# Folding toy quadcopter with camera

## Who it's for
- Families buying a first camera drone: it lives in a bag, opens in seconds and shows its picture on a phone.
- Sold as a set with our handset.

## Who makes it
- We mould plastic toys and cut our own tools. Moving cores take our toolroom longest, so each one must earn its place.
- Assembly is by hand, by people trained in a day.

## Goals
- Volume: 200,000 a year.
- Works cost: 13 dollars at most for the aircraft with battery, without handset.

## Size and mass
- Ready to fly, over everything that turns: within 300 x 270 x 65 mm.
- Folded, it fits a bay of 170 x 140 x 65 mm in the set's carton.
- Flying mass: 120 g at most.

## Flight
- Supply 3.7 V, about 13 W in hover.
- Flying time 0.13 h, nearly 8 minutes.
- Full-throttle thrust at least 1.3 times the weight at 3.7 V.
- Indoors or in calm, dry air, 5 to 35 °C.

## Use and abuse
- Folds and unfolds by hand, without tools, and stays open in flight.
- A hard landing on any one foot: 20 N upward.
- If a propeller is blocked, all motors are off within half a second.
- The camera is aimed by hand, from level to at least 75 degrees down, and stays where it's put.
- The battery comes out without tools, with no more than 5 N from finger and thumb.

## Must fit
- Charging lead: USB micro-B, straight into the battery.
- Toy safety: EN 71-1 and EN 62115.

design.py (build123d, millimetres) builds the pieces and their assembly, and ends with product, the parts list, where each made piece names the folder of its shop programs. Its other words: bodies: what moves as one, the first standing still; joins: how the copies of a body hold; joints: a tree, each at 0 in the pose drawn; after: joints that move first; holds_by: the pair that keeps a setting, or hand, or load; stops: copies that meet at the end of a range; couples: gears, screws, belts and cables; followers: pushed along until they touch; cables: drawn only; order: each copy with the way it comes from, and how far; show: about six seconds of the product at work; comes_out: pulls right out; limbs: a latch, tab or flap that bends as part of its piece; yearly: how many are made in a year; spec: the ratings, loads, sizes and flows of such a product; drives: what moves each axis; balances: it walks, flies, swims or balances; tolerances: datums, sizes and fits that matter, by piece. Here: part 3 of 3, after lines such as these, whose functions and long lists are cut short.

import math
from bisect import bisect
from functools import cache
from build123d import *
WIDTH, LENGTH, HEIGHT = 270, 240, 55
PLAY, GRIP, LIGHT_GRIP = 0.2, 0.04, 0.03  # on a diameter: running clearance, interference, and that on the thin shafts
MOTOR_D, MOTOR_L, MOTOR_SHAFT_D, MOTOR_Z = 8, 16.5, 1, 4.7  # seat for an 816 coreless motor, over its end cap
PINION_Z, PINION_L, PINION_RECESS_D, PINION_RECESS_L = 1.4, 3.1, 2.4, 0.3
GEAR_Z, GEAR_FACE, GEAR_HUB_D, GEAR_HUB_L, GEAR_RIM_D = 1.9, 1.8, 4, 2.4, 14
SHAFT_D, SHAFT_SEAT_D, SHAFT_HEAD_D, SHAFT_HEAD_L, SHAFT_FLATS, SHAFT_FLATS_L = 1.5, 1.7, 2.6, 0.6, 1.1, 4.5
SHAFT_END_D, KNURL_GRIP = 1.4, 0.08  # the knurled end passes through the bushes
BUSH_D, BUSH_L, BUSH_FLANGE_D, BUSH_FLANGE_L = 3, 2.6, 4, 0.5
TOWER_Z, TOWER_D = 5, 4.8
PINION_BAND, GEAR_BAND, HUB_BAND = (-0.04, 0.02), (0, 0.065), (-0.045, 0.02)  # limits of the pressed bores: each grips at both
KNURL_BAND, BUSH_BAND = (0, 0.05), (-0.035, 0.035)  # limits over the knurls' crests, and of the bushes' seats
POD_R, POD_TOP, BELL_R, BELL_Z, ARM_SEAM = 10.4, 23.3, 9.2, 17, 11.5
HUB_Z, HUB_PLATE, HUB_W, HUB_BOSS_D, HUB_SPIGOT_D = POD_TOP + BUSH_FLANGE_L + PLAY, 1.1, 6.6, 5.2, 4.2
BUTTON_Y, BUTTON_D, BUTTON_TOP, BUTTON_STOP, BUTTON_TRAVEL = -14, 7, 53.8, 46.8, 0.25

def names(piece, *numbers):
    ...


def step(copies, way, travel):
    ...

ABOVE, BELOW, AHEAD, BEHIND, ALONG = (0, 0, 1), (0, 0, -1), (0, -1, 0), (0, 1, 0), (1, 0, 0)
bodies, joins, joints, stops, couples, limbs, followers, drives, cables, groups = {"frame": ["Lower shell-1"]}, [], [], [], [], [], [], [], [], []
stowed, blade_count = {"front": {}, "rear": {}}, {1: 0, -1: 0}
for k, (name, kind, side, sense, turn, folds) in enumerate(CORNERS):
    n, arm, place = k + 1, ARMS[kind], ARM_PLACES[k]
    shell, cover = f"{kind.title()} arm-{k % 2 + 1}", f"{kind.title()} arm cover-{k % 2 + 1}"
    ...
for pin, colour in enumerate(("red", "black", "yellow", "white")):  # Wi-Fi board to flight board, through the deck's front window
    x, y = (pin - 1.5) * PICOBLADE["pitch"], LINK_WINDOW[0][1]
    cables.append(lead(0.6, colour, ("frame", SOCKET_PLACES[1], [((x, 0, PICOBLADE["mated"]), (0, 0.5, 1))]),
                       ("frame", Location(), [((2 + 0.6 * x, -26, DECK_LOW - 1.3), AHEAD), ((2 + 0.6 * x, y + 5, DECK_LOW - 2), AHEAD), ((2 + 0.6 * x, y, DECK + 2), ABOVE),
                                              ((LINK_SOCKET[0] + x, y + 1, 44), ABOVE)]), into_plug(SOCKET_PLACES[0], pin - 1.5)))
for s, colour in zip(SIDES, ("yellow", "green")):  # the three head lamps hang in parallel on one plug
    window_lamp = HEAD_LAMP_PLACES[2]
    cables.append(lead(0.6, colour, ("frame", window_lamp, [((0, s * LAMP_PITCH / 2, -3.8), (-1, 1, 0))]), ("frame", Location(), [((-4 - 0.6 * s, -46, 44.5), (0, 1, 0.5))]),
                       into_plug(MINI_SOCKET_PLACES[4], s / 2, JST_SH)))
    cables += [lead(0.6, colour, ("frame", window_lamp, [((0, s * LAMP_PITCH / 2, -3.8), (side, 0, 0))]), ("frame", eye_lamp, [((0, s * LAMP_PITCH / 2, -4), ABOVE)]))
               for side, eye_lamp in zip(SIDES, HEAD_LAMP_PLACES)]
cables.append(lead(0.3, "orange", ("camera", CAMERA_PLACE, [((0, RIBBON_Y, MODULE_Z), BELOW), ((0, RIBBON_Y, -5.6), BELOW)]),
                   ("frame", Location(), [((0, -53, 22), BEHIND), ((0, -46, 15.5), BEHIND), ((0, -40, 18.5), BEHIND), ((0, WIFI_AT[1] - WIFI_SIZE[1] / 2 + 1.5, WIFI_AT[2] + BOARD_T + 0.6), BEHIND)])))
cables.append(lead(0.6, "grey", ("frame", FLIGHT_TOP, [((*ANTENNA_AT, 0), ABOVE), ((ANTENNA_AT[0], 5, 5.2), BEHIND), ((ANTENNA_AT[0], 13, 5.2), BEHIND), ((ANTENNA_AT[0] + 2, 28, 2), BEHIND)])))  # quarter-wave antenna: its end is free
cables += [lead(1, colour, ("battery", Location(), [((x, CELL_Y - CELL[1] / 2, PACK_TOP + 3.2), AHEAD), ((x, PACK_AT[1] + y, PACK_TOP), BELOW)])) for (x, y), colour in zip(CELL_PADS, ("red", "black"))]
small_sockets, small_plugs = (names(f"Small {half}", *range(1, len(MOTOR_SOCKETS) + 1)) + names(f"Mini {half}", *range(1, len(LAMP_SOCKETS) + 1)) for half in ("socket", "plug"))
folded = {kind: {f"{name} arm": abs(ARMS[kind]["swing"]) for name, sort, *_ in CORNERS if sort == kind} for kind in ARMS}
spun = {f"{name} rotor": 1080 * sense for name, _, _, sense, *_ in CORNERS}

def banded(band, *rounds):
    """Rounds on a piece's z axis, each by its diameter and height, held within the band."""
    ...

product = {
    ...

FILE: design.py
    # Supply: the cell gives 3.7 V and 15 A at most, through the battery board's protection and the 10 A blade connector; the aircraft takes 4.3 A in hover, 8.5 A at most.
    # Switched rail, 3.7 V: latched on by the button (switch, Q5, Q6); it feeds the Wi-Fi board (0.3 A, four leads, sockets 1 and 2), the lamps and a 3 V regulator (30 mA).
    # The controller reads this rail through a divider (R17, R18): at 3.5 V under load the lamps blink, at 3.3 V it lands.
    # Motors, 1.4 A each in hover at 70 % pulse width: cell's plus and transistors Q1 to Q4 (60 A), by two leads from small sockets 1 to 4 (2.5 A). Their two hands give the two senses of rotation.
    # A blocked motor would take 6.5 A: the controller reads each one's shunt (R21 to R24) through its amplifier (U11 to U14, 0.5 V an ampere) in every pulse, holds it to 2 A, and after 0.2 s of stall cuts all four.
    # Lamps, 10 mA each: Q7, by two leads from mini sockets 1 to 4 (arms) and 5 (the three in the nose), which take no motor's plug.
    # Inertial sensor, barometer and radio sit on the flight board, on 3 V. The camera has its rails from the Wi-Fi board, by its ribbon.
    # Stop: at the button or the handset's command the controller drops the latch, and the gates' resistors turn all motors off. There are no brakes or encoders.
    "cables": cables,
    "order": [
        *groups,
        {"group": "camera", "steps": [{"put": ["Camera front-1"]}, step(["Camera module-1"], BEHIND, 12), step(["Camera back-1"], BEHIND, 8),
                                      step(names("Camera screw", 1, 2), BEHIND, 12), step(["O-ring-1"], ALONG, 4), step(["O-ring-2"], (-1, 0, 0), 4)]},
        {"group": "Wi-Fi board", "steps": [{"put": ["Wi-Fi board-1"]}, step(["Socket-2"], ABOVE, 5)]},
        {"group": "belly", "steps": [{"put": ["Belly cover-1"]}, step(["@Wi-Fi board"], ABOVE, 15), step(names("Board screw", 5, 6), ABOVE, 15), step(["Plug-2"], ABOVE, 10)]},
        {"group": "flight board", "steps": [{"put": ["Flight board-1"]}, step(["Power switch-1", "Switch plunger-1"], ABOVE, 5), step(["Socket-1", *small_sockets], ABOVE, 5),
                                            step(["Contact blades-1"], BELOW, 5), step(["Foam frame-1"], ABOVE, 5), step(["Barometer foam-1"], ABOVE, 5)]},
        {"group": "nose", "steps": [{"put": ["Nose trim-1"]}, step(names("Eye lens", 1, 2), AHEAD, 5), step(names("Lamp", 5, 6, 7), BEHIND, 15)]},
        {"group": "canopy", "steps": [{"put": ["Upper shell-1"]}, step(["Light window-1"], ABOVE, 6)]},
        {"group": "battery board", "steps": [{"put": ["Battery board-1"]}, step(["Contact block-1"], ABOVE, 5)]},
        {"group": "battery", "steps": [{"put": ["Battery tray-1"]}, step(["@battery board"], ABOVE, 10), step(["Cell-1"], ABOVE, 12), step(["Battery lid-1"], ABOVE, 12)]},
        {"put": ["Lower shell-1"]},
        step(["@rear left arm"], BELOW, 35), step(["@rear right arm"], BELOW, 35), step(["@camera"], BELOW, 20), step(["@belly"], BELOW, 25), step(names("Shell screw", 5, 6, 7, 8), BELOW, 15),
        step(["@flight board"], ABOVE, 20), step(names("Board screw", 1, 2, 3, 4), ABOVE, 10), step(["@front left arm"], ABOVE, 20), step(["@front right arm"], ABOVE, 20),
        step(["@nose"], ABOVE, 20), step(["Plug-1", *small_plugs], ABOVE, 8), step(["@canopy"], ABOVE, 35),
        step(names("Shell screw", 1, 2, 3, 4), BELOW, 20), step(["Power button-1"], ABOVE, 15), step(["@battery"], BEHIND, 72),
    ],
    "show": [
        {"move": {"button": BUTTON_TRAVEL}, "light": True, "seconds": 0.2},
        {"move": {**spun, "button": 0, "camera tilt": 60}, "seconds": 2.4, "steady": True},
        {"move": {**{joint: spun.get(joint, 0) + angle for pose in stowed.values() for joint, angle in pose.items()}, "camera tilt": 0}, "seconds": 0.8},
        {"move": folded["rear"], "seconds": 1.2},
        {"move": folded["front"], "seconds": 1.2},
    ],
    "tolerances": {
        "Pinion": banded(PINION_BAND, (MOTOR_SHAFT_D - LIGHT_GRIP, PINION_L / 2)),
        "Spur gear": banded(GEAR_BAND, (SHAFT_SEAT_D - KNURL_GRIP, GEAR_HUB_L / 2)),
        "Hub": banded(HUB_BAND, (SHAFT_END_D - LIGHT_GRIP, SHAFT_FLATS_L / 2)),
        "Rotor shaft": banded(KNURL_BAND, (SHAFT_SEAT_D, GEAR_Z + GEAR_HUB_L / 2), (SHAFT_END_D, HUB_Z + SHAFT_FLATS_L / 2)),
        **{name: banded(BUSH_BAND, (BUSH_D - GRIP, TOWER_Z + BUSH_L / 2), (BUSH_D - GRIP, POD_TOP - BUSH_L / 2)) for name in ("Front arm", "Rear arm")},
    },
    "spec": {"grams": 106, "volts": 3.7, "watts": 16, "run_hours": 0.13, "size": [None, None, HEIGHT]},  # mass and flying time are estimates; 270 x 240 holds over the discs
}
